Hello,

We wind small brushless motors for toy and hobby brands. We now want to sell a finished product built round one of them: a mini camera quadcopter with guards round its propellers. It is for beginners of 14 and over, in living rooms and in gardens on calm days. We plan 200,000 a year.

It has to use our 14.6 mm outrunner: 9,000 rpm per volt, 3.7 V, 3 A peak, 2 mN m continuous, 2.9 mN m peak, 4.5 g. The base has three M1.4 threads on a 6.6 mm circle. The knurled 1.5 mm shaft stands 4.1 mm above the bell.

Ready to fly, it should weigh 100 g and fit a tray of 205 x 170 x 50 mm. We want 10 minutes in the air, and thrust of at least 1.3 times the weight down to half charge. With the sticks released it must hold its place over a floor indoors. A sideways bump must not reach the propellers, nor may a flat hand resting on a guard with 2 N.

The camera should take 1080p stills, send a live 720p picture at 15 frames a second, and look anywhere from level to straight down.

Buyers must be able to change the battery by hand and the propellers at home. The battery charges from USB-C within 2.5 hours in a room at 30 °C, and its housing must meet UL 94 V-0. One press on the craft must cut the rotors even if the software has hung. At dusk the pilot must be able to tell front from rear.

It should cost us no more than 24 dollars to make, without the remote, which is a separate job. We have our own moulding, stamping, winding, turning, wire forming, die casting and board assembly, and regular suppliers for cells, electronics, rubber, foam, extrusions and fasteners.

Regards,
Product manager, motors division

The designer's answer:

**What four small motors must lift**

The specification carries the customer's 100 g. My piece-by-piece estimate comes to about 115 g, so I work every load from that. Hover then takes 115 / 4 = 29 g from each rotor on average.

The tray would admit propellers of about 68 mm with guards in proportion. I choose 62 mm. For the same thrust, torque grows with diameter. I estimate 1.6 mN m in hover at 62 mm and 16,500 rpm, so 68 mm would need 1.6 x 68 / 62 = 1.8 of the motor's 2 mN m. At peak torque the larger propeller would also give less thrust, about 47 g against 52 g. With 62 mm, full thrust is 4 x 52 / 115 = 1.8 times the weight. At half charge I expect 43 g a rotor, or 1.5 times.

The propellers press straight onto the motor shafts. Gears would add mass and noise, and the torque doesn't call for them.

**Rings, spokes and body in one moulding**

Folding arms would need four hinges with five leads through each, to save space that the tray already gives. Separate guards would need more tools and screws. Instead, one ABS moulding forms canopy, nose cheeks, rings, spokes and motor seats.

The rotors stand 104 mm apart across and 74 mm along. Across, 104 - 68 = 36 mm remains between the ring bores, and the body fits into it. Along, front and rear rings share a wall. Two full guards of 80 mm side by side would need 80 mm.

The rings are 9 mm high, with a bell mouth that clears the blade tips by about 5 mm. Three sloping spokes carry each motor low enough for the blades to turn inside the ring's height.

At 200,000 a year moulding is the obvious process, and the cost aim asks for a simple tool. The frame parts along the rings' lips and the spokes' lower edges, so it needs no slides. That asks for draft throughout and walls of about 0.95 mm.

**A lid that still lets the propeller out**

A top moulded in one with the ring would shut the propeller in, because the spokes close the underside. So each rotor gets a clip-on cage with three snap tabs, and a peg that anchors the rib on the wall between two rings.

The cage is polypropylene with 30% glass. I estimate 1.4 to 2 mm of sag per newton at the crown, so a 2 N hand moves it 3 to 4 mm, against nearly 8 mm of room above the hub. Plain polypropylene has roughly a quarter of the stiffness and would let the hand reach the hub.

**A battery that slides out of the tail**

Hover draws about 5.3 A, so ten minutes use 5.3 / 6 = 0.88 Ah. A 1.1 Ah pouch cell covers that with a fifth left over.

A pack that drops out below would need a door as long as itself in the belly. Sliding it out of the tail needs only a mouth. The pack is 83 x 28 x 13 mm, in flame-retardant PC-ABS, with 1.7 mm above the cell for swelling, or 1.2 mm where the thermistor lies. It runs between the belly and a roofed bay that keeps all wiring off it. Two barbs on a sprung tongue catch in the bay's roof, and a key stops the pack from going in upside down.

The charger sits in the pack with its USB-C socket, so a spare charges on its own. At 0.64 A the bulk of the charge takes 1.1 / 0.64 = 1.7 hours. A thermistor on the cell stops charging when it is too warm.

**Tilting the camera without widening the nose**

A stabilised mount needs two or three drives and doesn't fit the cost aim. One 2 g servo tilts the camera.

On the tilt axis, the servo's 18 mm beside the 21 mm pod would make 39 mm, and the nose is about 33 mm wide. So the servo stands behind the pod and drives it through two 6.5 mm cranks and a link. The equal cranks make the pod follow the servo one to one. At both ends of travel the link's lever is still 6.5 x sin 45° = 4.6 mm.

A torsion spring presses the lens down with 2.8 mN m at level and 1.5 mN m when it looks down, so pins and gears stay on one side of their play. The servo is rated at 7 mN m and peaks at 13. At 40 degrees a second, the full 90 degrees takes 2.3 s.

Pod, servo and a downward flow camera share one carrier and go in as a unit.

**Holding still, and stopping for certain**

Satellite positioning fails indoors, so the flow camera watches the floor and a barometer holds height. The flight board hangs on four silicone grommets, because the rotors shake it at 16,500 / 60 = 275 Hz.

The power button toggles a small controller that opens the main switch and cuts all four motor drives. The processor isn't in that path.

Four motors at 3 A make 12 A, which the processor holds as the limit. The pack's fuse is 15 A.

A separate video board sends the pictures over Wi-Fi. Its processor has 8 MB of frame memory and an aluminium spreader for its 0.8 W.

**Leads that don't show**

Each rotor has three motor leads and two lamp leads. They run in a groove 1.5 mm wide and 2.3 mm deep under the inboard spoke, which is 3.5 mm wide where the others are 2.2 mm. From there they pass through the hollow wing to sockets under the flight board.

Translucent cups round the motor seats glow green in front and red at the rear. The landing load goes through foam pads on legs under the seats, which keeps it off the cups.

**What is bought**

Motors come from the customer's own line. Cell, servo, camera and flow modules, connectors, grommets, screws and the warning label are bought. One shoulder screw serves as pivot pin, link pin and grommet sleeve.

**Putting it together, and opening it again**

Nearly everything enters the frame from below: button and panel board, video board, camera unit, flight board, battery bay and plug. The motors and light cups go on from above. The belly closes it with six screws, and no lead ends on the belly, so it lifts off freely. Propellers and cages follow, and the battery slides in last.

To change a propeller, the user unclips the cage and puts a fork into the 0.8 mm gap under the hub. The fork is to come in the box, stamped from 0.7 mm steel and cranked to reach down inside the ring. It isn't in the model yet.

**Check against the brief**

- Size: met, 184 x 154 x 42.5 mm over cages and canopy, for a tray of 205 x 170 x 50 mm.
- Mass, 100 g: missed, at about 115 g. The cased battery is 31 g of it, and a smaller one would cost flight time. I see no cheap way to shed 15 g, so before release the customer has to say whether a heavier craft will do or the ten minutes may shrink.
- Ten minutes: expected, with a fifth of the charge left; to be tested.
- Thrust at half charge: 1.5 times the weight on estimate; to be tested.
- Holding its place: to be tested.
- Sideways bump: a flat obstacle meets the cage's rim and the ring inside it first, since the blades turn below the ring's top edge and about 5 mm inside it. How far the ring gives in a hard knock is to be tested.
- Flat hand, 2 N: holds on estimate; to be tested. The ribs may begin to yield at 2.6 N, so a hard knock can break one. Gaps between ribs exceed 30 mm, so a finger can reach the blades. From below it can do so between the spokes. Small guarded quadcopters commonly have such gaps, and closing them would cost thrust and add mass. So a 24 x 6 mm label under the belly, repeated on the box, warns against reaching in. The flight software is to cut the power to a blocked rotor, which it knows by back-EMF that is missing for 0.1 s, or for 0.5 s at a start; that function has still to be added. The first touch still meets a turning blade, so this hazard stays open. Before release, blade strikes have to be tested on a dummy finger, and the customer has to say whether such gaps may stay or must be closed with more ribs.
- Stills: met by the 1080p module. Live picture: about 20 frames a second at 720p expected, to be tested; at 1080p only about 8.
- Tilt: met, level to 90 degrees down. Nothing steadies the picture in flight.
- Battery change: drawn to need no tool, since a thumb dips the latch's barbs clear of their 0.7 mm catch and the pack slides out. The forces of latch and plug aren't shown and have to be measured.
- Propeller change: to be tested, with the fork from the box.
- Charging: about two hours on estimate; to be tested at 30 °C. The pack has to come out for it, since its USB-C socket faces into the bay.
- Pack housing: a V-0 grade is chosen; its rating at the 0.9 mm walls is to be confirmed.
- Emergency stop: met, without the processor: one press makes controller U10 open switch Q1, which feeds all four motor drives.
- Front and rear lights: green and red; to be tested at dusk.
- Motor interface: met, with three M1.4 screws on a 6.6 mm circle and a 1.46 mm propeller bore pressed on the knurled 1.5 mm shaft.
- Cost: not costed, so the 24 dollars remain open until parts, moulding and assembly are added up, which must happen before release. The slide-free frame tool, the single servo and the shared shoulder screw serve it.

One more weak spot: with the pack out, a 15 N thumb on the belly's floor brings it to an estimated 38 MPa, close to the 42 MPa at which ABS yields. That needs a test, and a floor thicker than 0.9 mm if it yields.

design.py (build123d, millimetres) builds the pieces and their assembly, and ends with product, the parts list, where each made piece names the folder of its shop programs. Its other words: bodies: what moves as one, the first standing still; joins: how the copies of a body hold; joints: a tree, each at 0 in the pose drawn; after: joints that move first; flexible: thin and springy; loops: pins that close a linkage; springs: their two ends; cables: drawn only; order: each copy with the way it comes from, and how far; show: about six seconds of the product at work; comes_out: pulls right out; limbs: a latch, tab or flap that bends as part of its piece; yearly: how many are made in a year; spec: the ratings, loads, sizes and flows of such a product; drives: what moves each axis; balances: it walks, flies, swims or balances. Part 1 of 3:

FILE: design.py
"""M2 caged camera quadcopter. The nose points to -y, and the origin lies on the floor between the four rotors."""
import math
from functools import cache

from build123d import *


WALL, RIB, DRAFT, PLAY = 0.95, 0.9, 1.0, 0.1
BOSS_D, PILOT_D, SCREW_HOLE_D, SCREW_L = 3.6, 1.35, 1.9, 5  # for 1.7 mm tapping screws

# Rotors and ducts. A corner is the signs of x and y; +x is the craft's left.
ROTOR_X, ROTOR_Y = 52, 37
CORNERS = {"front left": (1, -1), "front right": (-1, -1), "rear right": (-1, 1), "rear left": (1, 1)}
RING_BOTTOM, RING_TOP, LIP_Z = 12, 21, 20
THROAT_R, RING_FOOT_R, MOUTH_R, NECK_R, LIP_R = 34, 35, 37.6, 38.1, 38.8
WAIST_R, WAIST_Z = 36.3, 16.7
WEB_ANGLE, WEB_START_Y, WING_END_X = 230, 48.5, 37
PIP_ANGLE, PIP_W, PIP_R, PIP_Z = 270, 1.1, 36.9, 14.2
SPOKE_ANGLE, SPOKE_W, LEAD_SPOKE_W = 140, 2.2, 3.5
SPOKE_TOP_IN, SPOKE_TOP_OUT = 7.2, 15.2
CHANNEL_W, CHANNEL_DEPTH = 1.5, 2.3
SEAT_R, SEAT_BOTTOM, SEAT_TOP, SEAT_T = 9, 3.5, 7.2, 1.4
LEG_D, FOOT_D, FOOT_T = 3.6, 4, 1.5

# Body, in rows along y: y, crown height, then x and z of the crease, the knee and the toe of its side.
BODY = [
    (-64.6, 30.5, 10.0, 29.8, 10.3, 24.0, 10.5, 20.5),
    (-64.1, 33.0, 12.4, 31.8, 12.8, 24.0, 13.0, 20.5),
    (-63.0, 34.8, 14.1, 33.4, 14.7, 24.0, 14.9, 20.5),
    (-61.0, 36.6, 15.0, 34.9, 15.8, 24.0, 16.1, 20.5),
    (-56.0, 38.8, 15.3, 36.6, 16.3, 24.0, 16.8, 20.4),
    (-47.0, 41.0, 15.3, 38.3, 16.6, 22.0, 17.4, 17.8),
    (-37.0, 42.0, 15.1, 38.8, 16.7, 20.0, 17.6, 14.8),
    (-27.0, 41.8, 14.9, 38.7, 16.7, 21.0, 18.4, 16.5),
    (-18.0, 41.2, 14.7, 38.3, 16.5, 22.0, 21.3, 18.4),
    (-9.0, 40.4, 14.5, 37.5, 16.3, 23.3, 27.5, 19.6),
    (0.0, 39.1, 14.3, 36.4, 16.2, 24.0, 36.0, 20.4),
    (9.0, 37.4, 14.1, 35.1, 16.1, 23.2, 27.5, 19.6),
    (18.0, 35.8, 14.0, 33.7, 16.2, 21.8, 21.3, 18.4),
    (27.0, 34.1, 13.8, 32.2, 16.3, 20.5, 18.4, 16.5),
    (37.0, 32.1, 13.6, 30.4, 16.3, 19.5, 17.6, 14.8),
    (47.0, 29.6, 13.2, 28.2, 15.6, 21.5, 17.3, 17.8),
    (54.0, 27.2, 12.8, 26.2, 15.2, 22.2, 16.5, 20.2),
    (57.0, 25.4, 12.4, 24.6, 14.8, 21.8, 16.0, 20.4),
    (58.5, 23.4, 12.0, 22.9, 14.4, 21.4, 15.7, 20.4),
]
CREASE_R, TAIL_Y, CHEEK_ROOM_Y = 0.9, 58, -61.5
NOTCH_X, NOTCH_BACK_Y, BROW_Y, BROW_Z, BROW_SLOPE = 11.2, -40, -47.3, 37.2, 58
CHEEK_EDGE, CHEEK_BEVEL = [(-64.4, 21), (-64.3, 27), (-64.3, 30.5), (-63.6, 33.4), (-61, 35.8), (-56, 37.9), (-50.8, 39.2), (-46.2, 40)], 0.5
CHIN = [(-65, 20), (-63.8, 16.2), (-61, 14.4), (-54.3, RING_BOTTOM)]
PANEL_W, PANEL_L, PANEL_T, PANEL_R = 19.6, 24, 0.5, 1.5
PANEL_PLANE = Plane((0, -28, 42), x_dir=(1, 0, 0)).rotated((-2.3, 0, 0))
ICON_PITCH, ICON_D, WELL_Z = 7, 4, 36.4
BUTTON_Y, BUTTON_D, BUTTON_CROWN_R = -4.7, 9.8, 60
BUTTON_PLANE = Plane((0, BUTTON_Y, 39.8), x_dir=(1, 0, 0)).rotated((-8.5, 0, 0))
BAR_W, BAR_L, BAR_T, BAR_STEM_W, BAR_STEM_L = 3.8, 27, 1.0, 2, 24
BAR_PLANE = Plane((0, 20.6, 35.1), x_dir=(1, 0, 0)).rotated((-10.6, 0, 0))

# Cages, for the front left rotor. A rib is its node on the centre bar and its heading.
CAGE_Z, CAGE_FLAT_R, CAGE_KNEE_R, HOOP_R, CAGE_RIB_D, HOOP_D = 29.5, 24.5, 14, 17.6, 1.4, 1.3
CAGE_NODES = [(-3, 2.6), (5.7, -1.3)]
CAGE_RIBS = [(0, 246), (1, 293), (1, 36), (0, 90)]
RIM_FROM, RIM_TO, RIM_BORE_R, RIM_R, RIM_T, RIM_SKIRT_Z, CAGE_TIE_Y = -124, 70, 38, 40, 1.05, 19.4, 35.9
CAGE_PEG_D, CAGE_PEG_Z = 1.2, 18.4
TAB_ANGLES, TAB_W, TAB_TIP_Z, TAB_BARB_Z, TAB_UNDERCUT = (-112, -35, 45), 4.6, 14.6, LIP_Z - 0.05, 0.6

# Motors, propellers and light cups
BELL_D, BELL_BOTTOM, BELL_TOP, SHAFT_D, SHAFT_TOP = 14.6, 10.3, 16, 1.5, 20.1
MOTOR_BASE_D, MOTOR_BASE_TOP, MOTOR_PCD, MOTOR_SCREW_D, MOTOR_SCREW_L = 9.6, 10, 6.6, 1.4, 4
LEAD_TAB_R, LEAD_TAB_Z = 5.6, 8.2
KNURL_D, KNURL_BOTTOM, KNURL_TOP = 1.55, 17, 19.5
HUB_D, HUB_TOP, HUB_WALL, PROP_D, BLADES, PROP_BORE = 14.4, 21, 0.9, 62, 3, 1.46
HUB_BOTTOM = BELL_TOP + 0.8  # room for the fork that lifts a propeller off
# Blade stations: radius, chord, sweep, blade angle, thickness, height of the chord's middle
BLADE = [(5.9, 5.6, 0, 30, 1.1, 18.8), (10, 7.6, 0.2, 26, 1.0, 18.9), (16, 10, 0.3, 20, 0.9, 18.9), (22, 9.6, 0, 15.5, 0.85, 18.9), (27, 7.4, -0.8, 13, 0.8, 18.9), (PROP_D / 2 - 0.3, 3.6, -2, 12, 0.75, 18.9)]
CUP_R, CUP_BORE_R, CUP_BOTTOM, CUP_TOP, CUP_BARB, CUP_LUG_T = 10.4, 9.2, 2.2, 12, 0.35, 1.1
LAMP_PADS = [(6.4, -2.35), (6.4, 2.35)]
LAMP_BOARD_R, LAMP_BOARD_BORE_R, LAMP_GAP, LAMP_BOARD_T, THIN_BOARD = 8.55, 5.0, 2.4, 0.4, 0.8

# Camera pod; its pieces are built about the tilt axis.
TILT_Y, TILT_Z, TILT_RANGE, TILT_STOP = -52, 26, 90, -5
RIBBON_X, RIBBON_W = -1.9, 8.5  # 16 ways at 0.5 mm
RIBBON_SLOT = RIBBON_W + 0.6
POD_X, POD_R, POD_FRONT, POD_CORNER_R, POD_WALL = 10.6, 10.3, -9, 7, 1.05
BARREL_D, BARREL_END, BEZEL_D, BEZEL_END, APERTURE_D = 18.4, -12.4, 19, -14.4, 6.4
WINDOW_D, WINDOW_T, WINDOW_RISE, WINDOW_SEAT = 14.2, 1.0, 0.4, BEZEL_END + 1.1
CAMERA_W, CAMERA_BACK, CAMERA_FRONT, LENS_D, LENS_END = 8, -5.5, -10, 6, -12.9
# Shoulder screws are the pins of the pod and of the link, and carry the flight board
SHOULDER_D, SHOULDER_L, SHOULDER_THREAD_L, EYE_BORE = 2.6, 2.1, 4.5, 2.75
PIVOT_X, PIVOT_BOSS_D, ARM_W, EYE_T = 10.9, 4.2, 5.6, SHOULDER_L - 2 * PLAY
COVER_X, CRANK_R, CRANK_ANGLE, STOP_R, STOP_ANGLE = 7.4, 6.5, 38, 12.3, -38
SPRING_WIRE, SPRING_R, SPRING_TURNS, SPRING_PITCH, SPRING_LEGS, SPRING_WIND = 0.3, 2.5, 6, 0.42, (7, 13.5), 200  # wound up so many degrees with the camera level
SPRING_X, SPRING_NOTCH_X, SPRING_PEG_Y, SPRING_PEG_D = COVER_X + 0.3, COVER_X + 1.9, -6, 1.5
SERVO_Y, SERVO_Z, SERVO_TAIL_X, SERVO_TOP_X, SERVO_W, SERVO_L, SPLINE_D = -35, 24, -10.9, 2.1, 8.2, 16, 3
LINK_L, LINK_SLOPE = math.hypot(SERVO_Y - TILT_Y, SERVO_Z - TILT_Z), math.degrees(math.atan2(SERVO_Z - TILT_Z, SERVO_Y - TILT_Y))
SERVO_BOTTOM, SERVO_BACK = SERVO_Z + SERVO_W / 2 - SERVO_L, SERVO_Y + SERVO_W / 2 + PLAY
SERVO_LUG_X, SERVO_LUG, CRANK_X, SPLINE_END, HORN_X, HORN_THREAD_X = 0.1, 3, 4.4, 6.8, 8, 3
CARRIER_SCREW, CARRIER_EAR_Z, RAIL_TOP, BULKHEAD_TOP, BULKHEAD_SILL, CARRIER_T = (17.2, -21), 13.6, 17.5, 29.5, 21.5, 1.0
FLOW_Y, FLOW_W, FLOW_H, FLOW_WINDOW_D = -29.4, 10, 4, 5.4

# Belly and battery
BELLY_Z, BELLY_X, BELLY_FRONT_Y, BELLY_CHIN_Y, BELLY_CHIN_Z = 1.5, 15.35, -40.5, -36.4, 7
BELLY_SCREWS = [(17.6, -51.3), (27, 0), (17.6, 51.3)]  # and their mirror images
FLOW_Z = BELLY_Z + RIB + 0.2
LABEL_Y, LABEL_W, LABEL_L, LABEL_T = -18.45, 24, 6, 0.1  # on the flat between two rows of vents
PACK_W, PACK_L, PACK_H, PACK_WALL, PACK_FRONT_Y, PACK_Z = 28, 83, 13, 0.9, -17, 2.8
PACK_TOP, PACK_SEAM_Z, PACK_REAR_Y = PACK_Z + PACK_H, PACK_Z + PACK_H / 2, PACK_FRONT_Y + PACK_L
CELL_W, CELL_L, CELL_H, CELL_Y = 25, 50, 9.5, PACK_FRONT_Y + 15  # pouch cell 952550, with 1.7 mm above it to swell into
PARTITION_Y = CELL_Y + CELL_L + 0.4
PORT_X, USB_W, USB_H, SOCKET_W, SOCKET_L, SOCKET_H = 6, 9.2, 3.5, 8.4, 6.6, 3.2  # USB-C opening and blade socket
BLADE_PITCH, PLUG_W, PLUG_L, PLUG_H, PLUG_GROOVE, PLUG_FLANGE = 4, 10, 3.4, 6, 1.2, 0.7
PLUG_Z, PLUG_NECK, SADDLE_H = PACK_SEAM_Z - PLUG_H / 2, PLUG_W / 2 - PLUG_GROOVE + 0.05, 2  # the belly's saddle takes so much of the plug's grooves, the bay the rest
NTC_X, NTC_W, NTC_T, NTC_PITCH, NTC_REACH = -6, 3.6, 0.5, 1.8, 16
LAMP_WINDOW_X, LAMP_WINDOW_W = 0.2, 1.2
LATCH_W, LATCH_T, LATCH_CATCH, LATCH_REACH, LATCH_TRAVEL = 18, 1.15, 0.7, 11, 5.3  # travel in degrees
LATCH_ROOT_Y = PARTITION_Y + PACK_WALL + 0.1
CATCH_Y, BARB_X, BARB_W, THUMB_W, THUMB_L, THUMB_H = LATCH_ROOT_Y + LATCH_REACH, 5.5, 5, 12, 3.4, 3.2
KEY_Y, KEY_L, KEY_H = 38, 8, 0.8
TUNNEL_TOP, BAY_X, BAY_T, BAY_SCREW = PACK_TOP + 0.25, PACK_W / 2 + 0.3, 1.0, (17.4, -9)
PLUG_FACE_Y = PACK_FRONT_Y - 0.2
BAY_FRONT_Y = PLUG_FACE_Y - PLUG_FLANGE - 0.05 - BAY_T

# Boards: height of the underside, outline and screws
FLIGHT_Z, FLIGHT_T, FLIGHT_W, FLIGHT_FRONT_Y, FLIGHT_REAR_Y = 21, 0.8, 29, -7.5, 48
FLIGHT_BOARD = [(FLIGHT_W / 2, FLIGHT_FRONT_Y), (FLIGHT_W / 2, 27.5), (FLIGHT_W / 2 - 0.6, 33), (FLIGHT_W / 2 - 1, FLIGHT_REAR_Y)]  # its left half
FLIGHT_SCREWS = [(x, y) for y in (1.8, 44.2) for x in (-10.2, 10.2)]
GROMMET_D, GROMMET_WAIST_D, GROMMET_FLANGE = 5, 3.5, (SHOULDER_L - FLIGHT_T) / 2  # as squeezed from flanges of 0.8
BARO_AT, BARO_PAD_W, BARO_PAD_T, BARO_WINDOW_D = (8.6, 36.6), 7, 1.5, 3.8
VIDEO_Z, VIDEO_W, VIDEO_FRONT_Y, VIDEO_REAR_Y = 26, 29, -26.5, -5.5
VIDEO_SCREWS = [(-11.4, -22.5), (11.4, -22.5)]
CHIP_AT, CHIP_W, CHIP_H, TAPE_T = (-1, -12), 7, 1.0, 0.2
SPREADER_X, SPREADER_Y, SPREADER_W, SPREADER_L, SPREADER_T, SPREADER_H, SPREADER_R = -2, -14.5, 14, 23, 0.3, 3, 0.4
PANEL_BOARD_Z, BAFFLE_W, BAFFLE_T, BUTTON_ARM_T, BUTTON_EYE_D, SWITCH_H, PIP_GAP = 33.5, 17, 3, 1.1, 6, 1.5, 0.2
PANEL_SCREWS = [(-8, -12.8), (8, -12.8)]
BUTTON_ROOT_Y, BUTTON_TRAVEL = PANEL_SCREWS[0][1] + 0.9, 3.2  # degrees
CHARGE_Z, CHARGE_W, CHARGE_L = 6.9, 25, 12.6
BOARD_CORNER_R, CELL_TABS = 1, (1.5, 8.5)
PANEL_BOARD = [(8.5, -40), (8.5, -17.2), (11, -17.2), (11, -9), (5, -9), (5, -1)]  # its left half
# Sockets: the middle of each one's mouth. A JST SH plug is 5 long, and has that length free in front of its socket.
MOTOR_SOCKET_X, MOTOR_SOCKET_Y, MOTOR_SOCKET_PITCH, LAMP_SOCKET_STEP = 10.8, {-1: 11.2, 1: 24.6}, 1.2, 6.7  # Molex Pico-EZmate
BATTERY_PADS = [(0.6, -5.2), (4.6, -5.2)]
FLIGHT_PANEL_SOCKET, FLIGHT_VIDEO_SOCKET, FLIGHT_ANTENNA = (-5.6, -7), (10.3, -7), (-12.4, 39.4)
VIDEO_RIBBON_SOCKET, VIDEO_SERVO_SOCKET, VIDEO_FLOW_SOCKET, VIDEO_FLIGHT_SOCKET, VIDEO_ANTENNA = (RIBBON_X, -22), (-11, -11.6), (9.9, -15.5), (10.4, -6), (-12.4, -17.4)
PANEL_SOCKET = (0, -18)


def tan(degrees):
    return math.tan(math.radians(degrees))


def polar(radius, degrees):
    return radius * math.cos(math.radians(degrees)), radius * math.sin(math.radians(degrees))


def both_sides(points):
    return [(side * x, y) for x, y in points for side in (-1, 1)]


def block(x0, x1, y0, y1, z0, z1, draft=0.0):
    """A box with the given sizes at z0, which narrows by the draft on its way up or down to z1."""
    lean = abs(z1 - z0) * tan(draft)
    ends = [Wire.make_polygon([(x0 + k, y0 + k, z), (x1 - k, y0 + k, z), (x1 - k, y1 - k, z), (x0 + k, y1 - k, z)]) for z, k in ((z0, 0), (z1, lean))]
    return Solid.extrude(Face(ends[0]), (0, 0, z1 - z0)) if not draft else Solid.extrude_taper(Face(ends[0]) if z1 > z0 else -Face(ends[0]), (0, 0, z1 - z0), draft)


def peg(x, y, diameter, z0, z1, draft=0.0):
    """A round pin with that diameter at z0, which narrows by the draft on its way up or down to z1."""
    base, height = Plane((x, y, z0), z_dir=(0, 0, z1 - z0)), abs(z1 - z0)
    return Solid.make_cone(diameter / 2, diameter / 2 - height * tan(draft), height, base) if draft else Solid.make_cylinder(diameter / 2, height, base)


def turned(points):
    """A solid of revolution about z through (r, z) points."""
    return Solid.revolve(Face(Wire.make_polygon([(r, 0, z) for r, z in points])), 360, Axis.Z)


def across(points, x0, x1):
    """A side profile of (y, z) points, drawn from x0 to x1."""
    return Solid.extrude(Face(Wire.make_polygon([(x0, y, z) for y, z in points])), (x1 - x0, 0, 0))


def along(points, y0, y1):
    """An end profile of (x, z) points, drawn from y0 to y1."""
    return Solid.extrude(Face(Wire.make_polygon([(x, y0, z) for x, z in points])), (0, y1 - y0, 0))


def left_and_right(shape):
    return [shape, shape.mirror(Plane.YZ)]


def in_four_corners(shape):
    """Copies for all four rotors of a shape that is built about the front left rotor's axis."""
    front = Pos(ROTOR_X, -ROTOR_Y) * shape
    return [*left_and_right(front), *left_and_right(front.mirror(Plane.XZ))]


def evenly(rows, count):
    """Rows at even steps on curves that pass through the given rows and never overshoot them."""
    steps = [math.hypot(b[0] - a[0], 1.5 * max(abs(b[k] - a[k]) for k in (1, 2))) for a, b in zip(rows, rows[1:])]
    rates = [[(v - u) / h for u, v in zip(a, b)] for a, b, h in zip(rows, rows[1:], steps)]
    slopes = [rates[0], *([2 * p * q / (p + q) if p * q > 0 else 0 for p, q in zip(a, b)] for a, b in zip(rates, rates[1:])), rates[-1]]
    out = []
    for i in range(count):
        s, k = i * sum(steps) / (count - 1), 0
        while k < len(steps) - 1 and s > steps[k]:
            s, k = s - steps[k], k + 1
        t, h = s / steps[k], steps[k]
        out.append([(1 + 2 * t) * (1 - t) ** 2 * a + t * (1 - t) ** 2 * h * p + t * t * (3 - 2 * t) * b + t * t * (t - 1) * h * q for a, b, p, q in zip(rows[k], rows[k + 1], slopes[k], slopes[k + 1])])
    return out


def body_section(y, crown, crease_x, crease_z, knee_x, knee_z, toe_x, toe_z, bottom, lean):
    """A crowned top, a rounded crease, a side that sweeps out over its knee to the toe, and a skirt."""
    crease, knee, toe = Vector(crease_x, y, crease_z), Vector(knee_x, y, knee_z), Vector(toe_x, y, toe_z)
    peak, foot = Vector(0.55 * crease_x, y, crown + (crown - crease_z) / 4), Vector(toe_x + lean * (toe_z - bottom), y, bottom)
    above, below = (crease + (p - crease).normalized() * CREASE_R for p in (peak, knee))
    side = [(above, crease, below), (below, below + (knee - below) * 0.75, knee + (toe - knee) * 0.2, toe), (toe, foot)]
    other = [[Vector(-p.X, y, p.Z) for p in reversed(curve)] for curve in reversed(side)]
    curves = [(other[-1][-1], Vector(-peak.X, y, peak.Z), peak, above), *side, (foot, other[0][0]), *other]
    return Wire([Edge.make_bezier(*curve) for curve in curves])


@cache
def body(depth=0.0):
    """The body's outer shape, or the room that lies so deep under its skin."""
    rows = evenly([row for row in BODY if not depth or row[0] >= -63], 36)
    sections = []
    for k, (y, crown, cx, cz, kx, kz, tx, tz) in enumerate(rows):
        before, after = rows[max(k - 1, 0)], rows[min(k + 1, len(rows) - 1)]
        down = depth * min(math.hypot(1, (after[1] - before[1]) / (after[0] - before[0])), 1.4)
        inset = (y, crown - down, cx - 0.85 * depth, cz - 0.9 * down, kx - 1.1 * depth, kz - depth, tx - 1.45 * depth, tz - 1.1 * depth)
        sections.append(body_section(*inset, RING_BOTTOM - 2 - depth, tan(0.7) * (1 if depth else -1)))
    lean = 35 * tan(DRAFT)
    front, back = (CHEEK_ROOM_Y - 2 * (WALL - depth), TAIL_Y - 1.3 * depth) if depth else (-70, TAIL_Y)
    ends = [(front, 5), (back + 0.2, 5), (back + 0.2 - lean, 45), (front + lean, 45)] if depth else [(front, RING_BOTTOM), (back - 0.15, RING_BOTTOM), (back, LIP_Z + 0.4), (back - lean, 45), (front, 45)]
    with BuildPart() as part:
        add(Solid.make_loft(sections))
        add(across(ends, -45, 45), mode=Mode.INTERSECT)
    return part.part.solid()


def duct_core():
    """All that lies inside the middle of a ring's wall."""
    return turned([(0, 0), (THROAT_R + 0.6, 0), (THROAT_R + 0.6, RING_BOTTOM), (WAIST_R - 0.6, WAIST_Z), (MOUTH_R - 0.3, RING_TOP - WALL - 0.2), (MOUTH_R + 0.2, RING_TOP - 0.4), (MOUTH_R + 0.2, RING_TOP + 0.01), (0, RING_TOP + 0.01)])


def spoke_underside(radius):
    return SEAT_BOTTOM + (RING_BOTTOM - SEAT_BOTTOM) * (radius - SEAT_R) / (THROAT_R - SEAT_R)


def spoke_section(x, width, z0, z1, crest):
    """A drafted section across a spoke at x, with bevelled upper edges."""
    half = width / 2 - (z1 - z0) * tan(DRAFT)
    right = [(width / 2, z0), (half, z1 - crest), (half - crest, z1)]
    return Wire.make_polygon([(x, y, z) for y, z in right] + [(x, -y, z) for y, z in reversed(right)])


def spoke(width):
    inner, outer = SEAT_R - 0.7, THROAT_R + 0.9
    rise = (SPOKE_TOP_OUT - SPOKE_TOP_IN) / (THROAT_R - SEAT_R)
    return Solid.make_loft([spoke_section(x, width, spoke_underside(x) - 0.01, SPOKE_TOP_IN + rise * (x - SEAT_R), 0.5) for x in (inner, outer)], True)


def lead_channel():
    """The groove under the inboard spoke, from inside the motor seat out through the ring."""
    stations = [(SEAT_R - 2, spoke_underside(SEAT_R - 2) + CHANNEL_DEPTH), (LIP_R - 1.5, spoke_underside(LIP_R - 1.5) + CHANNEL_DEPTH)]
    return Solid.make_loft([spoke_section(x, CHANNEL_W + 0.1, top - 5, top, 0.2) for x, top in stations], True)


def motor_screws(corner=(1, -1)):
    """The three screws of a motor, about its axis."""
    return [(corner[0] * x, -corner[1] * y) for x, y in (polar(MOTOR_PCD / 2, SPOKE_ANGLE + 60 + 120 * k) for k in range(3))]


def guard():
    """The front left ring with its spokes, motor seat and the web that ties it to the body."""
    with BuildPart() as part:
        # Ring: bell mouth inside, cone outside, and a lip with a lead-in for the cage's tabs
        with BuildSketch(Plane.XZ):
            with BuildLine():
                Bezier((THROAT_R, RING_BOTTOM), (THROAT_R + 0.35, RING_BOTTOM + 2.4), (THROAT_R + 2, RING_TOP - 1.5), (MOUTH_R, RING_TOP))
                Polyline((MOUTH_R, RING_TOP), (LIP_R - 0.45, RING_TOP), (LIP_R, RING_TOP - 0.45), (LIP_R, LIP_Z), (NECK_R, LIP_Z), (WAIST_R, WAIST_Z), (RING_FOOT_R, RING_BOTTOM), (THROAT_R, RING_BOTTOM))
            make_face()
        revolve(axis=Axis.Z)
        add(Rot(0, 0, PIP_ANGLE) * block(RING_FOOT_R, PIP_R, -PIP_W / 2, PIP_W / 2, PIP_Z, WAIST_Z + 1.5, -DRAFT) - duct_core())
        # Ribs under the lip, beside the cage's outer two tabs: they keep it from turning and from sliding off
        for angle, way in ((TAB_ANGLES[0], 1), (TAB_ANGLES[-1], -1)):
            near = way * (TAB_W / 2 + 0.2)
            add(Rot(0, 0, angle) * block(WAIST_R, LIP_R - 0.25, *sorted((near, near + way * RIB)), RIM_SKIRT_Z - 0.5, LIP_Z + 0.2, -DRAFT) - duct_core())
        # Web
        web = along([(30, RING_BOTTOM), (RING_FOOT_R - 0.15, RING_BOTTOM), (WAIST_R - 0.15, WAIST_Z), (NECK_R - 0.15, LIP_Z + 0.05), (LIP_R - 0.15, LIP_Z + 0.05), (LIP_R - 0.15, RING_TOP - 0.3), (LIP_R - 0.45, RING_TOP), (30, RING_TOP)], -24, 0)
        add((Rot(0, 0, WEB_ANGLE) * web - duct_core()) & block(14 - ROTOR_X, 0, -50, ROTOR_Y - WEB_START_Y, 0, 30))
        # Motor seat on a hollow leg, with two skids that meet the floor before the light cup can
        leg = LEG_D / 2
        add(turned([(leg - RIB + 0.1, SEAT_TOP), (SEAT_R - 0.1, SEAT_TOP), (SEAT_R, SEAT_BOTTOM), (SEAT_R - RIB, SEAT_BOTTOM), (SEAT_R - RIB - 0.1, SEAT_TOP - SEAT_T), (leg + 0.1, SEAT_TOP - SEAT_T), (leg, FOOT_T), (0, FOOT_T), (0, FOOT_T + RIB), (leg - RIB, FOOT_T + RIB)]))
        skid = turned([(SEAT_R, SEAT_BOTTOM), (SEAT_R - 0.03, FOOT_T), (SEAT_R - RIB, FOOT_T), (SEAT_R - RIB, SEAT_BOTTOM)])
        add([Rot(0, 0, SPOKE_ANGLE + 180) * (skid & block(0, SEAT_R, *sorted((side * 1.8, side * 7)), 0, 5)) for side in (-1, 1)])
        # Spokes
        for k, width in enumerate((LEAD_SPOKE_W, SPOKE_W, SPOKE_W)):
            add(Rot(0, 0, SPOKE_ANGLE + 120 * k) * (spoke(width) & block(0, 40, -3, 3, SEAT_BOTTOM, 20)))
        add([peg(x, y, MOTOR_SCREW_D + 0.2, 0, 10) for x, y in motor_screws()], mode=Mode.SUBTRACT)
        window = block(MOTOR_BASE_D / 2, SEAT_R, -3, 3, 0, 10) & peg(0, 0, 2 * (SEAT_R - RIB - 0.2), 0, 10)
        add([Rot(0, 0, SPOKE_ANGLE + 120 * k) * window for k in range(3)], mode=Mode.SUBTRACT)
        # Front and rear ring share a wall
        add(block(-50, 50, ROTOR_Y, 50, 0, 30), mode=Mode.SUBTRACT)
        # Pocket in it for the peg of the cage's last rib
        x, half = CAGE_NODES[0][0], CAGE_PEG_D / 2 + PLAY
        add(block(x - half, x + half, THROAT_R, CAGE_TIE_Y + half - 0.05, CAGE_PEG_Z, RING_TOP, -DRAFT), mode=Mode.SUBTRACT)
    return part.part


def icons():
    return [(x * ICON_PITCH / 2, PANEL_PLANE.origin.Y + y * ICON_PITCH) for x in (-1, 1) for y in (-1, 0, 1)]


def upright(face, z0, z1):
    """A slanted face drawn along z, from z0 to z1 above itself."""
    return Solid.extrude(Pos(0, 0, z0) * face, (0, 0, z1 - z0))


def rounded(plane, width, length, radius):
    with BuildSketch(plane) as sketch:
        RectangleRounded(width, length, radius)
    return sketch.sketch.face()


def board_bosses():
    """Place and lower end of each boss that hangs from the canopy."""
    heights = ((PANEL_SCREWS, PANEL_BOARD_Z + THIN_BOARD), (VIDEO_SCREWS, VIDEO_Z + THIN_BOARD), (FLIGHT_SCREWS, FLIGHT_Z + FLIGHT_T + GROMMET_FLANGE))
    return [(x, y, z) for places, z in heights for x, y in places]


def canopy_features():
    """Walls, bosses and ribs under the canopy."""
    top, wells_y, brow_run = 46, PANEL_PLANE.origin.Y, (46 - BROW_Z) / tan(BROW_SLOPE)
    with BuildPart() as part:
        add(left_and_right(block(NOTCH_X, NOTCH_X + RIB, -70, NOTCH_BACK_Y, RING_BOTTOM, top, -0.5)))
        add(across([(BROW_Y - 0.5, BROW_Z), (BROW_Y + 1.3, BROW_Z), (BROW_Y + 1.3 + brow_run, top), (BROW_Y - 0.5, top)], -NOTCH_X, NOTCH_X))
        add([peg(x, y, BOSS_D, z, top, -0.5) for x, y, z in board_bosses()])
        # Gussets that clamp the button's eyes on the panel board
        add([block(x - RIB / 2, x + RIB / 2, y - BUTTON_EYE_D / 2 + 0.2, y + BUTTON_EYE_D / 2 - 0.2, PANEL_BOARD_Z + THIN_BOARD + BUTTON_ARM_T, top, -0.5) for x, y in PANEL_SCREWS])
        # Lamp wells, and the pad under the light bar
        add(block(-BAFFLE_W / 2 + 1.1, BAFFLE_W / 2 - 1.1, wells_y - 10.9, wells_y + 10.9, WELL_Z, top, -DRAFT))
        wells = [block(x - 3, x + 3, y - 3, y + 3, WELL_Z - 1, top, DRAFT) for x, y in icons()]
        add([well & upright(rounded(PANEL_PLANE, 30, 30, 1), -10, -PANEL_T - WALL) for well in wells], mode=Mode.SUBTRACT)
        add(upright(rounded(BAR_PLANE, BAR_W + 2.4, BAR_L + 2.4, 2.5), -BAR_T - RIB, 2))
        # Rib that holds the servo down, and bosses for the belly and the battery bay
        add(block(-19, SERVO_TAIL_X + 1.9, SERVO_Y - RIB / 2, SERVO_Y + RIB / 2, SERVO_Z + SERVO_W / 2 + PLAY, top, -0.5))
        add(left_and_right(peg(*BELLY_SCREWS[1], BOSS_D, RING_BOTTOM, 26, -DRAFT)))
        add(left_and_right(peg(*BAY_SCREW, BOSS_D, TUNNEL_TOP + BAY_T, 36, -0.5)))
    return part.part


def carrier_boss():
    """The boss for the camera carrier's left ear, joined to the ring beside it."""
    x, y = CARRIER_SCREW
    heading = math.degrees(math.atan2(-ROTOR_Y - y, ROTOR_X - x))
    tie = Pos(x, y) * Rot(0, 0, heading) * block(0, BOSS_D, -1, 1, CARRIER_EAR_Z + CARRIER_T, RING_TOP - 0.5, -DRAFT)
    return (peg(x, y, BOSS_D, CARRIER_EAR_Z + CARRIER_T, 36, -0.5) & body(WALL / 2)) + tie - Pos(ROTOR_X, -ROTOR_Y) * duct_core()


def carrier_slot():
    """The way through the cheeks' inner walls for the camera carrier's arms and rails."""
    half = ARM_W / 2 + PLAY
    with BuildPart() as part:
        with BuildSketch(Plane.YZ):
            with BuildLine():
                ThreePointArc((TILT_Y - half, TILT_Z), (TILT_Y, TILT_Z + half), (TILT_Y + half, TILT_Z))
                Polyline((TILT_Y + half, TILT_Z), (TILT_Y + half + 0.08, RAIL_TOP + 0.9), (TILT_Y + half + 0.9, RAIL_TOP + PLAY), (NOTCH_BACK_Y + 1, RAIL_TOP + PLAY), (NOTCH_BACK_Y + 1, 5), (TILT_Y - half - 0.25, 5), (TILT_Y - half, TILT_Z))
            make_face()
        extrude(amount=NOTCH_X + 2, both=True)
    return part.part


def notch():
    """The room between the cheeks, ahead of the brow."""
    side = across([(-70, 5), (BROW_Y, 5), (BROW_Y, BROW_Z), (BROW_Y + (46 - BROW_Z) / tan(BROW_SLOPE), 46), (-70, 46)], -15, 15)
    return side & block(-NOTCH_X, NOTCH_X, -80, -30, RING_BOTTOM, 46, 0.5)


def cheek_bevel():
    """What the bevel takes off the left cheek's inner edge, from the chin up to the brow."""
    with BuildLine() as path:
        Spline([(NOTCH_X - 0.2, y, z) for y, z in CHEEK_EDGE])
    start = Plane(path.wire() @ 0, x_dir=(1, 0, 0), z_dir=path.wire() % 0)
    corners = [(-0.3, CHEEK_BEVEL + 0.3), (CHEEK_BEVEL + 1, -1), (-0.3, -1)]
    return Solid.sweep(Face(Wire.make_polygon([start.from_local_coords(corner) for corner in corners])), path.wire())


def pilot(x, y, z, depth):
    """A screw's drafted pilot hole with its lead-in."""
    radius, lean = PILOT_D / 2, depth / 2 * tan(0.6)
    return Pos(x, y, z) * turned([(0, 0), (radius + 0.25, 0), (radius + lean, 0.25), (radius - lean, depth), (0, depth)])


@cache
def make_frame():
    """Canopy, cheeks, wings, rings, spokes and motor seats in one moulding."""
    deck_z, cores = RING_TOP - WALL, in_four_corners(duct_core())
    with BuildPart() as part:
        # Body, open to the hollow wings, with the plinth of the icon panel
        add(body())
        add(block(-45, 45, -WEB_START_Y, WEB_START_Y, 0, deck_z).cut(*cores), mode=Mode.SUBTRACT)
        add(Solid.make_loft([rounded(PANEL_PLANE.offset(-drop), PANEL_W + 1.2 + 1.6 * drop, PANEL_L + 1.2 + 1.6 * drop, PANEL_R + 0.6 + 0.8 * drop).outer_wire() for drop in (2.2, 0.05)], True))
        # Deck, the wings' end walls and the four guards
        deck = block(10, 42, -27, 27, deck_z, RING_TOP) + block(WING_END_X, WING_END_X + RIB, -8, 8, RING_BOTTOM, deck_z + 0.5, -DRAFT)
        add(left_and_right(deck.cut(*cores)) + in_four_corners(guard()))
        # Hollow it, and hang walls, bosses and ribs in it
        add(body(WALL), mode=Mode.SUBTRACT)
        add([canopy_features() & body(WALL / 2), *left_and_right(carrier_boss())])
        # Nose: the camera's notch under a sloping brow, the chin, and the cheeks' bevels
        add([notch(), across([*CHIN, (CHIN[-1][0], 5), (CHIN[0][0], 5)], -16.9, 16.9)], mode=Mode.SUBTRACT)
        add(left_and_right(cheek_bevel()), mode=Mode.SUBTRACT)
        # Recesses and windows of the canopy
        panel = upright(rounded(PANEL_PLANE, PANEL_W + 0.2, PANEL_L + 0.2, PANEL_R + 0.1), -PANEL_T, 2)
        bar = upright(rounded(BAR_PLANE, BAR_W + 0.3, BAR_L + 0.3, 1.5), -BAR_T, 2) + upright(rounded(BAR_PLANE, BAR_STEM_W + 0.2, BAR_STEM_L + 0.2, 0.6), -4, 0)
        windows = [panel + [peg(x, y, ICON_D, WELL_Z, 43) for x, y in icons()], bar, peg(0, BUTTON_Y, BUTTON_D + 0.7, 36.5, 46)]
        # Slots for the camera carrier, lead channels, mouth of the battery bay, pilot holes
        hidden = [carrier_slot(), *in_four_corners(Rot(0, 0, SPOKE_ANGLE) * lead_channel()), block(-BAY_X - 0.2, BAY_X + 0.2, TAIL_Y - 4, TAIL_Y + 4, 10, TUNNEL_TOP + BAY_T + 0.05, DRAFT)]
        hidden += [pilot(x, y, z, 4.7 if z > PANEL_BOARD_Z else 5.5) for x, y, z in board_bosses()] + [pilot(x, y, RING_BOTTOM, 5.5) for x, y in both_sides(BELLY_SCREWS)]
        hidden += [pilot(x, y, z, 4.8) for place, z in ((BAY_SCREW, TUNNEL_TOP + BAY_T), (CARRIER_SCREW, CARRIER_EAR_Z + CARRIER_T)) for x, y in both_sides([place])]
        add(windows + hidden, mode=Mode.SUBTRACT)
    return part.part


def dome():
    """Radius and height of the line that the cage's ribs follow: flat, then over a knee down to the rim."""
    return [(0, CAGE_Z), (CAGE_FLAT_R, CAGE_Z), (LIP_R + 0.1, RING_TOP + 0.65)]


def dome_z(radius):
    """Its height on the straight slope below the knee."""
    (r0, z0), (r1, z1) = dome()[1:]
    return z0 + (z1 - z0) * (radius - r0) / (r1 - r0)


def rib_point(rib, radius):
    """Where a rib crosses that radius, in plan."""
    node, way = Vector(CAGE_NODES[rib[0]]), Vector(polar(1, rib[1]))
    return node + way * (math.sqrt(radius**2 - node.length**2 + node.dot(way) ** 2) - node.dot(way))


def rod(path, diameter):
    start = Plane(path @ 0, z_dir=path % 0).rotated((0, 0, 40))
    return Solid.sweep(Face(Wire.make_circle(diameter / 2, start)), path)


@cache
def cage():
    """The front left cage: an open rim with three snap tabs, four ribs, an open hoop and a centre bar."""
    seat_z, inner, up = RING_TOP + 0.05, RIM_R - RIM_T, Vector(0, 0, 1)
    tie_r = math.hypot(CAGE_NODES[0][0], CAGE_TIE_Y)
    with BuildPart() as part:
        # Rim and tabs
        with BuildSketch(Plane.XZ.rotated((0, 0, RIM_FROM))):
            Polygon((RIM_BORE_R, seat_z), (inner, seat_z), (inner + 0.04, RIM_SKIRT_Z), (RIM_R - 0.05, RIM_SKIRT_Z), (RIM_R, seat_z + 0.4), (RIM_R - 0.02, seat_z + 0.8), (RIM_R - 0.5, seat_z + 1.35), (RIM_BORE_R + 0.3, seat_z + 1.35), (RIM_BORE_R, seat_z + 1), align=None)
        revolve(axis=Axis.Z, revolution_arc=RIM_TO - RIM_FROM)
        add(block(0, 50, ROTOR_Y - 0.15, 50, 0, 30), mode=Mode.SUBTRACT)
        barb, half = LIP_R - TAB_UNDERCUT, TAB_W / 2
        tab = Rot(0, 0, 180) * turned([(barb, TAB_BARB_Z), (barb + 0.01, TAB_BARB_Z - 0.4), (barb + 0.3, TAB_TIP_Z), (barb + 1.05, TAB_TIP_Z), (RIM_R - 0.3, RIM_SKIRT_Z), (RIM_R - 0.3, TAB_BARB_Z)])
        tab &= Rot(0, 0, -90) * along([(half - 0.2, TAB_TIP_Z - 1), (half, RING_TOP), (-half, RING_TOP), (0.2 - half, TAB_TIP_Z - 1)], 30, 45)
        window = block(30, 45, -half - 0.15, half + 0.15, TAB_BARB_Z, 25, -DRAFT) & peg(0, 0, 2 * inner + 0.1, TAB_BARB_Z, 25, -DRAFT)
        for angle in TAB_ANGLES:
            add(Rot(0, 0, angle) * window, mode=Mode.SUBTRACT)
            add(Rot(0, 0, angle) * tab)
        # Ribs; the last ends on a tie that runs along the wall between two rings
        for rib in CAGE_RIBS:
            end_r = tie_r if rib is CAGE_RIBS[-1] else LIP_R + 0.1
            with BuildLine() as path:
                FilletPolyline(Vector(CAGE_NODES[rib[0]]) + up * CAGE_Z, rib_point(rib, CAGE_FLAT_R) + up * CAGE_Z, rib_point(rib, end_r) + up * dome_z(end_r), radius=CAGE_KNEE_R)
            add(rod(path.wire(), CAGE_RIB_D))
        tie = [Vector(x, CAGE_TIE_Y, dome_z(math.hypot(x, CAGE_TIE_Y)) + lift) for x, lift in ((CAGE_NODES[0][0], 0), (6, 0), (14.2, 0.05))]
        hoop = [rib_point(rib, HOOP_R) + up * CAGE_Z for rib in (CAGE_RIBS[0], CAGE_RIBS[2], CAGE_RIBS[3])]
        bar = [Vector(node) + up * CAGE_Z for node in CAGE_NODES]
        for path in (Edge.make_three_point_arc(*tie), Edge.make_three_point_arc(*hoop), Edge.make_line(*bar)):
            add(rod(Wire([path]), HOOP_D))
        for joint in (tie[0], hoop[0], hoop[2], *bar):
            add(Pos(joint) * Rot(12, 9, 25) * Solid.make_sphere(CAGE_RIB_D / 2 + 0.08))
        # Peg that anchors the last rib in its pocket, so that the dome works as an arch
        add(peg(tie[0].X, tie[0].Y, CAGE_PEG_D, CAGE_PEG_Z, tie[0].Z, -0.6))
    return part.part


def make_cage_a():
    return cage()


def make_cage_b():
    with BuildPart() as part:
        add(cage().mirror(Plane.YZ))
    return part.part


def blade_point(station, along_chord, off_chord=0.0):
    """A point of a blade's section, from -0.5 at the trailing to 0.5 at the leading edge."""
    radius, chord, sweep, angle, _, height = station
    (cos, sin), u = polar(1, angle), along_chord * chord
    return Vector(radius, sweep + u * cos - off_chord * sin, height + u * sin + off_chord * cos)


def blade_section(station):
    """A cambered section with blunt edges."""
    thick, edge = station[4], Vector(0, 0, 0.22)
    trailing, leading = blade_point(station, -0.5), blade_point(station, 0.5)
    upper = Edge.make_bezier(trailing + edge, blade_point(station, -0.2, thick * 0.85), blade_point(station, 0.38, thick * 1.05), leading + edge)
    lower = Edge.make_bezier(leading - edge, blade_point(station, 0.35, -thick * 0.3), blade_point(station, -0.25, -thick * 0.25), trailing - edge)
    return Wire([upper, Edge.make_line(leading + edge, leading - edge), lower, Edge.make_line(trailing - edge, trailing + edge)])


@cache
def make_propeller_ccw():
    """Three blades on a cap that covers the motor's bell."""
    radius, bottom, boss = HUB_D / 2, BELL_TOP + 0.05, 1.9
    with BuildPart() as part:
        add(peg(0, 0, HUB_D, HUB_BOTTOM, HUB_TOP, DRAFT))
        fillet(part.edges().sort_by(Axis.Z)[-1], 0.5)
        with PolarLocations(0, BLADES):
            add(Solid.make_loft([blade_section(station) for station in BLADE]))
        add(turned([(boss, bottom), (radius - HUB_WALL, bottom), (radius - HUB_WALL - 0.1, HUB_TOP - HUB_WALL), (boss + 0.1, HUB_TOP - HUB_WALL)]), mode=Mode.SUBTRACT)
        add(turned([(0, bottom), (boss - 0.05, bottom), (boss, HUB_BOTTOM), (0, HUB_BOTTOM)]))  # seats on the bell
        add(turned([(0, bottom), (PROP_BORE / 2 + 0.3, bottom), (PROP_BORE / 2, bottom + 0.3), (PROP_BORE / 2, HUB_TOP - 0.4), (PROP_BORE / 2 + 0.3, HUB_TOP), (0, HUB_TOP)]), mode=Mode.SUBTRACT)
    return part.part


def make_propeller_cw():
    with BuildPart() as part:
        add(make_propeller_ccw().mirror(Plane.XZ))
    return part.part


@cache
def make_light_cup():
    """A glowing sleeve that straddles the spokes, holds the lamp board down and snaps under the seat; the leads' spoke lies along +x."""
    lug_z, catch_z = SEAT_TOP + LAMP_BOARD_T + 0.05, SEAT_BOTTOM - 0.05
    with BuildPart() as part:
        add(turned([(CUP_BORE_R + 0.06, CUP_BOTTOM), (CUP_R - 0.1, CUP_BOTTOM), (CUP_R, lug_z), (CUP_R - 0.06, CUP_TOP - 0.4), (CUP_R - 0.4, CUP_TOP), (CUP_BORE_R + 0.18, CUP_TOP), (CUP_BORE_R + 0.12, lug_z + 0.3), (CUP_BORE_R, lug_z)]))
        barb = turned([(CUP_BORE_R + 0.3, CUP_BOTTOM), (SEAT_R + 0.1, CUP_BOTTOM), (SEAT_R - CUP_BARB, catch_z - 0.3), (SEAT_R - CUP_BARB, catch_z), (CUP_BORE_R + 0.3, catch_z)])
        for k, width in enumerate((LEAD_SPOKE_W, SPOKE_W, SPOKE_W)):
            add(Rot(0, 0, 120 * k) * block(CUP_BORE_R - 1.4, CUP_BORE_R + 0.3, -2.6, 2.6, lug_z, lug_z + CUP_LUG_T))
            add(Rot(0, 0, 120 * k) * block(SEAT_R - 1, CUP_R + 1, -width / 2 - 0.3, width / 2 + 0.3, 0, lug_z, DRAFT), mode=Mode.SUBTRACT)
            # Barb
            add(Rot(0, 0, 120 * k + 60) * (barb & block(0, CUP_R, -1.5, 1.5, 0, 5)))
    return part.part


def make_motor_stator():
    """Brushless outrunner: base with three M1.4 holes, bearing tube and nine wound teeth; the leads leave along +x."""
    with BuildPart() as part:
        add(peg(0, 0, MOTOR_BASE_D, SEAT_TOP, MOTOR_BASE_TOP))
        add(peg(0, 0, 4, MOTOR_BASE_TOP, BELL_TOP - 1))
        add(block(4, LEAD_TAB_R + 0.6, -1.1, 1.1, LEAD_TAB_Z, LEAD_TAB_Z + 0.8))
        with BuildSketch(Plane.XY.offset(BELL_BOTTOM + 1.1)):
            Circle(2.6)
            with PolarLocations(4, 9):
                Rectangle(3.6, 1.0)
            with PolarLocations(5.7, 9):
                Rectangle(0.5, 3.0)
        extrude(amount=3)
        with PolarLocations(4.2, 9):
            add(block(-1.1, 1.1, -1, 1, BELL_BOTTOM + 0.6, BELL_BOTTOM + 4.6))
        add([peg(*polar(MOTOR_PCD / 2, 60 + 120 * k), MOTOR_SCREW_D, SEAT_TOP, MOTOR_BASE_TOP) for k in range(3)], mode=Mode.SUBTRACT)
        add([peg(0, 0, SHAFT_D + 0.04, SEAT_TOP, BELL_TOP), peg(0, 0, 3.2, SEAT_TOP, SEAT_TOP + 1.2)], mode=Mode.SUBTRACT)
    return part.part


def make_motor_bell():
    """Its steel bell with twelve magnets, and the shaft with its retaining clip and a straight knurl for the propeller."""
    radius, shaft = BELL_D / 2, SHAFT_D / 2
    with BuildPart() as part:
        add(turned([(0, SEAT_TOP + 0.3), (shaft, SEAT_TOP + 0.3), (shaft, SEAT_TOP + 0.85), (1.4, SEAT_TOP + 0.85), (1.4, SEAT_TOP + 1.15), (shaft, SEAT_TOP + 1.15), (shaft, BELL_TOP - 0.95), (1.8, BELL_TOP - 0.95), (1.8, BELL_TOP - 0.6),
                    (radius - 0.4, BELL_TOP - 0.6), (radius - 0.4, BELL_BOTTOM), (radius, BELL_BOTTOM), (radius, BELL_TOP - 0.2), (radius - 0.2, BELL_TOP), (shaft, BELL_TOP), (shaft, SHAFT_TOP - 0.2), (shaft - 0.2, SHAFT_TOP), (0, SHAFT_TOP)]))
        with PolarLocations(radius - 0.75, 12):
            add(block(-0.3, 0.4, -1.3, 1.3, BELL_BOTTOM + 0.8, BELL_BOTTOM + 4.4))
        with PolarLocations(0, 8):
            add(block(shaft - 0.2, KNURL_D / 2, -0.06, 0.06, KNURL_BOTTOM, KNURL_TOP))
    return part.part


def make_motor_screw():
    """Pan head screw M1.4 x 4 with a cross recess."""
    with BuildPart() as part:
        add(turned([(0, -MOTOR_SCREW_L), (MOTOR_SCREW_D / 2 - 0.15, -MOTOR_SCREW_L), (MOTOR_SCREW_D / 2, 0.15 - MOTOR_SCREW_L), (MOTOR_SCREW_D / 2, 0), (1.25, 0), (1.25, 0.5), (0.9, 0.8), (0, 0.8)]))
        with PolarLocations(0, 2, angular_range=180):
            add(block(-0.7, 0.7, -0.15, 0.15, 0.25, 1), mode=Mode.SUBTRACT)
    return part.part


def make_lamp_board():
    """An open ring round the motor's base, with three lamps."""
    with BuildPart() as part:
        with BuildSketch():
            Circle(LAMP_BOARD_R)
            Circle(LAMP_BOARD_BORE_R, mode=Mode.SUBTRACT)
            Rectangle(10, LAMP_GAP, align=(Align.MIN, Align.CENTER), mode=Mode.SUBTRACT)
        extrude(amount=LAMP_BOARD_T)
    return part.part


def pod_outline(x, inset):
    """The pod's side view at x: round at the back, square with rounded corners in front."""
    radius, front, corner = POD_R - inset, POD_FRONT + inset, POD_CORNER_R - inset
    with BuildSketch(Plane.YZ.offset(x)) as sketch:
        with BuildLine():
            FilletPolyline((0, radius), (front, radius), (front, -radius), (0, -radius), radius=corner)
            ThreePointArc((0, -radius), (radius, 0), (0, radius))
        make_face()
    return sketch.sketch.face()


def pod_body(inset, x0, x1):
    """The pod, or the room so far inside it, drafted toward its open side."""
    return Solid.make_loft([pod_outline(x, inset + (POD_X - x) * tan(0.6)).outer_wire() for x in (x0, x1)], True)


def on_lens_axis(points):
    """A solid of revolution about the lens's axis through (r, y) points."""
    return Rot(-90, 0, 0) * turned(points)

def on_x(y, z, diameter, x0, x1, tip=0.0):
    """A pin along x, with a lead-in at x1."""
    radius, way = diameter / 2, math.copysign(tip, x1 - x0)
    end = [(radius, x1 - way), (radius - tip, x1)] if tip else [(radius, x1)]
    return Pos(0, y, z) * Rot(0, 90, 0) * turned([(0, x0), (radius, x0), *end, (0, x1)])


def pod_window(x0, x1, shrink=0.0):
    """The sector at the pod's back through which ribbon and link leave."""
    return across([(0, 0), *(polar(20, angle) for angle in (-88 + shrink, -25, 42 - shrink))], x0, x1)


def spring_notch(x0, wider=0.0):
    """What the window gains at the pod's rim, for the spring's long leg."""
    return across([(0, 0), polar(20, -116 - wider), polar(20, -80)], x0, POD_X + 1)


def pin_pilot(y, z, x, way):
    """The pilot hole of a shoulder screw that seats at x and points that way along x, with its lead-in."""
    end = x + way * (SHOULDER_THREAD_L + 0.1)
    return Pos(0, y, z) * Rot(0, 90, 0) * turned([(0, x), (PILOT_D / 2 + 0.25, x), (PILOT_D / 2, x + way * 0.25), (PILOT_D / 2, end), (0, end)])


def pin_boss(y, z, diameter, x0, x1):
    """A drafted boss along x, with that diameter at its end x1."""
    return Pos(0, y, z) * Rot(0, 90, 0) * peg(0, 0, diameter, x1, x0, -0.6)


@cache
def make_pod_shell():
    """The camera's housing with its lens barrel and right pivot boss, open to the left."""
    barrel, half = BARREL_D / 2, CAMERA_W / 2 + PLAY
    with BuildPart() as part:
        add(pod_body(0, -POD_X, POD_X))
        chamfer(part.edges().group_by(Axis.X)[0], 0.5)
        add(on_lens_axis([(barrel - POD_WALL - 0.2, -3), (barrel + 0.15, -3), (barrel, BARREL_END), (barrel - POD_WALL, BARREL_END)]))
        add(pod_body(POD_WALL, POD_WALL - POD_X, POD_X + 1), mode=Mode.SUBTRACT)
        # Window at the back, and the pivot boss
        add([pod_window(RIBBON_X - RIBBON_SLOT / 2, POD_X + 1), spring_notch(SPRING_NOTCH_X)], mode=Mode.SUBTRACT)
        add([on_x(0, 0, PIVOT_BOSS_D, -POD_X, -PIVOT_X), pin_boss(0, 0, BOSS_D, -POD_X, SHOULDER_THREAD_L - PIVOT_X)])
        add(pin_pilot(0, 0, -PIVOT_X, 1), mode=Mode.SUBTRACT)
        # Camera's pocket and back rest, and ribs that carry the cover
        add(block(-half, half, POD_FRONT - 1, POD_FRONT + 2, -half, half), mode=Mode.SUBTRACT)
        ribs = [(CAMERA_BACK, CAMERA_BACK + 1.3, -1.5, 1.5), (-2.8, -1.5, POD_R - 2.4, POD_R - 0.6), (-2.8, -1.5, 0.6 - POD_R, 2.4 - POD_R)]
        add([Rot(0, 90, 0) * block(z0, z1, y0, y1, 0.5 - POD_X, COVER_X - POD_WALL, 0.5) for y0, y1, z0, z1 in ribs])
    return part.part


@cache
def make_pod_cover():
    """Closes the pod's left side and its back, with the other pivot boss, the link's boss, the spring's peg and the lug of the upper stop."""
    face, edge, pin = COVER_X - POD_WALL, RIBBON_X + RIBBON_SLOT / 2, polar(CRANK_R, CRANK_ANGLE)
    with BuildPart() as part:
        add(Solid.extrude(pod_outline(face, POD_WALL + PLAY), (POD_WALL, 0, 0)))
        back = Rot(0, 90, 0) * turned([(POD_R - 2, COVER_X), (POD_R, COVER_X), (POD_R - 0.05, edge), (POD_R - POD_WALL - 0.05, edge), (POD_R - POD_WALL - 0.1, face), (POD_R - 2, face)])
        add(back & pod_window(-POD_X, POD_X, 1))
        add(across([polar(POD_R - 0.6, STOP_ANGLE), polar(STOP_R, STOP_ANGLE), polar(STOP_R, STOP_ANGLE + 4), polar(POD_R - 0.6, STOP_ANGLE + 26)], face - POD_WALL, COVER_X))
        add([pin_boss(0, 0, PIVOT_BOSS_D, face, PIVOT_X), pin_boss(*pin, BOSS_D, COVER_X, COVER_X - SHOULDER_THREAD_L)])
        add(on_x(SPRING_PEG_Y, -SPRING_R - (SPRING_WIRE + SPRING_PEG_D) / 2, SPRING_PEG_D, face, COVER_X + 1.8, 0.2))
        add([pin_pilot(0, 0, PIVOT_X, -1), pin_pilot(*pin, COVER_X, -1)], mode=Mode.SUBTRACT)
    return part.part


@cache
def make_tilt_spring():
    """Torsion spring round the left pivot boss. It presses the lens down with 2.8 mN m when level and 1.5 when upright, so that pins and gears lie on one side of their play."""
    front, rear = SPRING_LEGS
    with BuildPart() as part:
        coil = Edge.make_helix(SPRING_PITCH, SPRING_PITCH * SPRING_TURNS, SPRING_R)
        path = Wire([Edge.make_line(coil @ 0 - Vector(0, front), coil @ 0), coil, Edge.make_line(coil @ 1, coil @ 1 + Vector(0, rear))])
        add(Solid.sweep(Face(Wire.make_circle(SPRING_WIRE / 2, Plane(path @ 0, z_dir=path % 0))), path, is_frenet=True))
    return part.part


@cache
def make_lens_bezel():
    """A notched ring with a dished throat, and a spigot that enters the barrel."""
    radius, seat, spigot = BEZEL_D / 2, WINDOW_SEAT, BARREL_D / 2 - POD_WALL - PLAY
    with BuildPart() as part:
        add(on_lens_axis([(WINDOW_D / 2 + PLAY, BEZEL_END), (radius - 0.5, BEZEL_END), (radius - 0.04, BEZEL_END + 0.5), (radius, BARREL_END), (spigot, BARREL_END), (spigot - 0.05, BARREL_END + 1.3), (spigot - 0.3, BARREL_END + 1.6),
                          (spigot - POD_WALL, BARREL_END + 1.6), (spigot - POD_WALL - 0.05, seat + 1.1), (APERTURE_D / 2, seat + 1.9), (APERTURE_D / 2, seat + 0.85), (WINDOW_D / 2 - 0.9, seat), (WINDOW_D / 2 + PLAY, seat)]))
        for k in range(4):
            add(Rot(0, 45 + 90 * k, 0) * block(WINDOW_D / 2 - 0.3, radius + 1, BEZEL_END - 1, BEZEL_END + 0.4, -0.5, 0.5), mode=Mode.SUBTRACT)
    return part.part


def make_lens_window():
    """A shallow clear dome in front of the camera's lens."""
    radius = WINDOW_D / 2
    with BuildPart() as part:
        with BuildSketch(Plane.XZ):
            with BuildLine():
                TangentArc((0, WINDOW_T + WINDOW_RISE), (radius - 0.04, WINDOW_T), tangent=(1, 0))
                Polyline((radius - 0.04, WINDOW_T), (radius, 0), (radius - 0.9, 0))
                TangentArc((0, WINDOW_RISE), (radius - 0.9, 0), tangent=(1, 0))
                Line((0, WINDOW_RISE), (0, WINDOW_T + WINDOW_RISE))
            make_face()
        revolve(axis=Axis.Z)
    return part.part


def make_camera_module():
    """An 8 x 8 mm camera with its lens."""
    half = CAMERA_W / 2
    with BuildPart() as part:
        add(block(-half, half, CAMERA_FRONT, CAMERA_BACK, -half, half))
        add(on_lens_axis([(0, CAMERA_FRONT), (LENS_D / 2, CAMERA_FRONT), (LENS_D / 2, LENS_END + 0.3), (LENS_D / 2 - 0.3, LENS_END), (1.8, LENS_END), (1.5, LENS_END + 0.4), (0.8, LENS_END + 0.15), (0, LENS_END + 0.1)]))
    return part.part


def make_icon_panel():
    with BuildPart() as part:
        with BuildSketch():
            RectangleRounded(PANEL_W, PANEL_L, PANEL_R)
        extrude(amount=PANEL_T)
    return part.part


@cache
def make_power_button():
    """A hollow cap on a springy arm, whose two eyes sit on the panel board's bosses and are clamped by its screws."""
    arm_z, arm_y = PANEL_BOARD_Z + THIN_BOARD, PANEL_SCREWS[0][1]

    def crown(depth):
        return BUTTON_PLANE.location * Solid.make_cylinder(BUTTON_CROWN_R - depth, 30, Plane((0, -15, -BUTTON_CROWN_R), z_dir=(0, 1, 0)))

    with BuildPart() as part:
        add(peg(0, BUTTON_Y, BUTTON_D + 0.1, arm_z + 1.2, 42, DRAFT) & crown(0))
        # Arm, eyes, and the pip that works the switch
        with BuildSketch(Plane.XY.offset(arm_z)):
            with Locations((0, arm_y)):
                Rectangle(2 * PANEL_SCREWS[1][0], 1.6)
            with Locations(*PANEL_SCREWS):
                Circle(BUTTON_EYE_D / 2)
                Circle(BOSS_D / 2 + PLAY, mode=Mode.SUBTRACT)
        extrude(amount=BUTTON_ARM_T)
        add(across([(arm_y, arm_z), (arm_y + 0.8, arm_z), (BUTTON_Y - BUTTON_D / 2 + 0.9, arm_z + 1.2), (BUTTON_Y - BUTTON_D / 2 + 0.9, arm_z + 1.2 + BUTTON_ARM_T), (arm_y + 0.8, arm_z + BUTTON_ARM_T), (arm_y, arm_z + BUTTON_ARM_T)], -1.2, 1.2))
        add(peg(0, BUTTON_Y, BUTTON_D - 2 * RIB, arm_z, 42, DRAFT) & crown(RIB + 0.1), mode=Mode.SUBTRACT)
        add(peg(0, BUTTON_Y, 1.6, arm_z + SWITCH_H + PIP_GAP, BUTTON_PLANE.origin.Z - 0.5, -DRAFT))
    return part.part


@cache
def make_light_bar():
    """The orange status light, with a stem that gathers the light of the lamps below."""
    with BuildPart() as part:
        add(upright(rounded(BAR_PLANE, BAR_W, BAR_L, 1.4), -BAR_T, 0))
        add(upright(rounded(BAR_PLANE, BAR_STEM_W, BAR_STEM_L, 0.5), -BAR_T - 1.6, -0.5))
    return part.part


def splined(diameter, x0, x1):
    """The servo's output: a shaft with two flats."""
    return on_x(0, 0, diameter, x0, x1) & block(min(x0, x1), max(x0, x1), 0.35 - diameter / 2, diameter / 2 - 0.35, -3, 3)
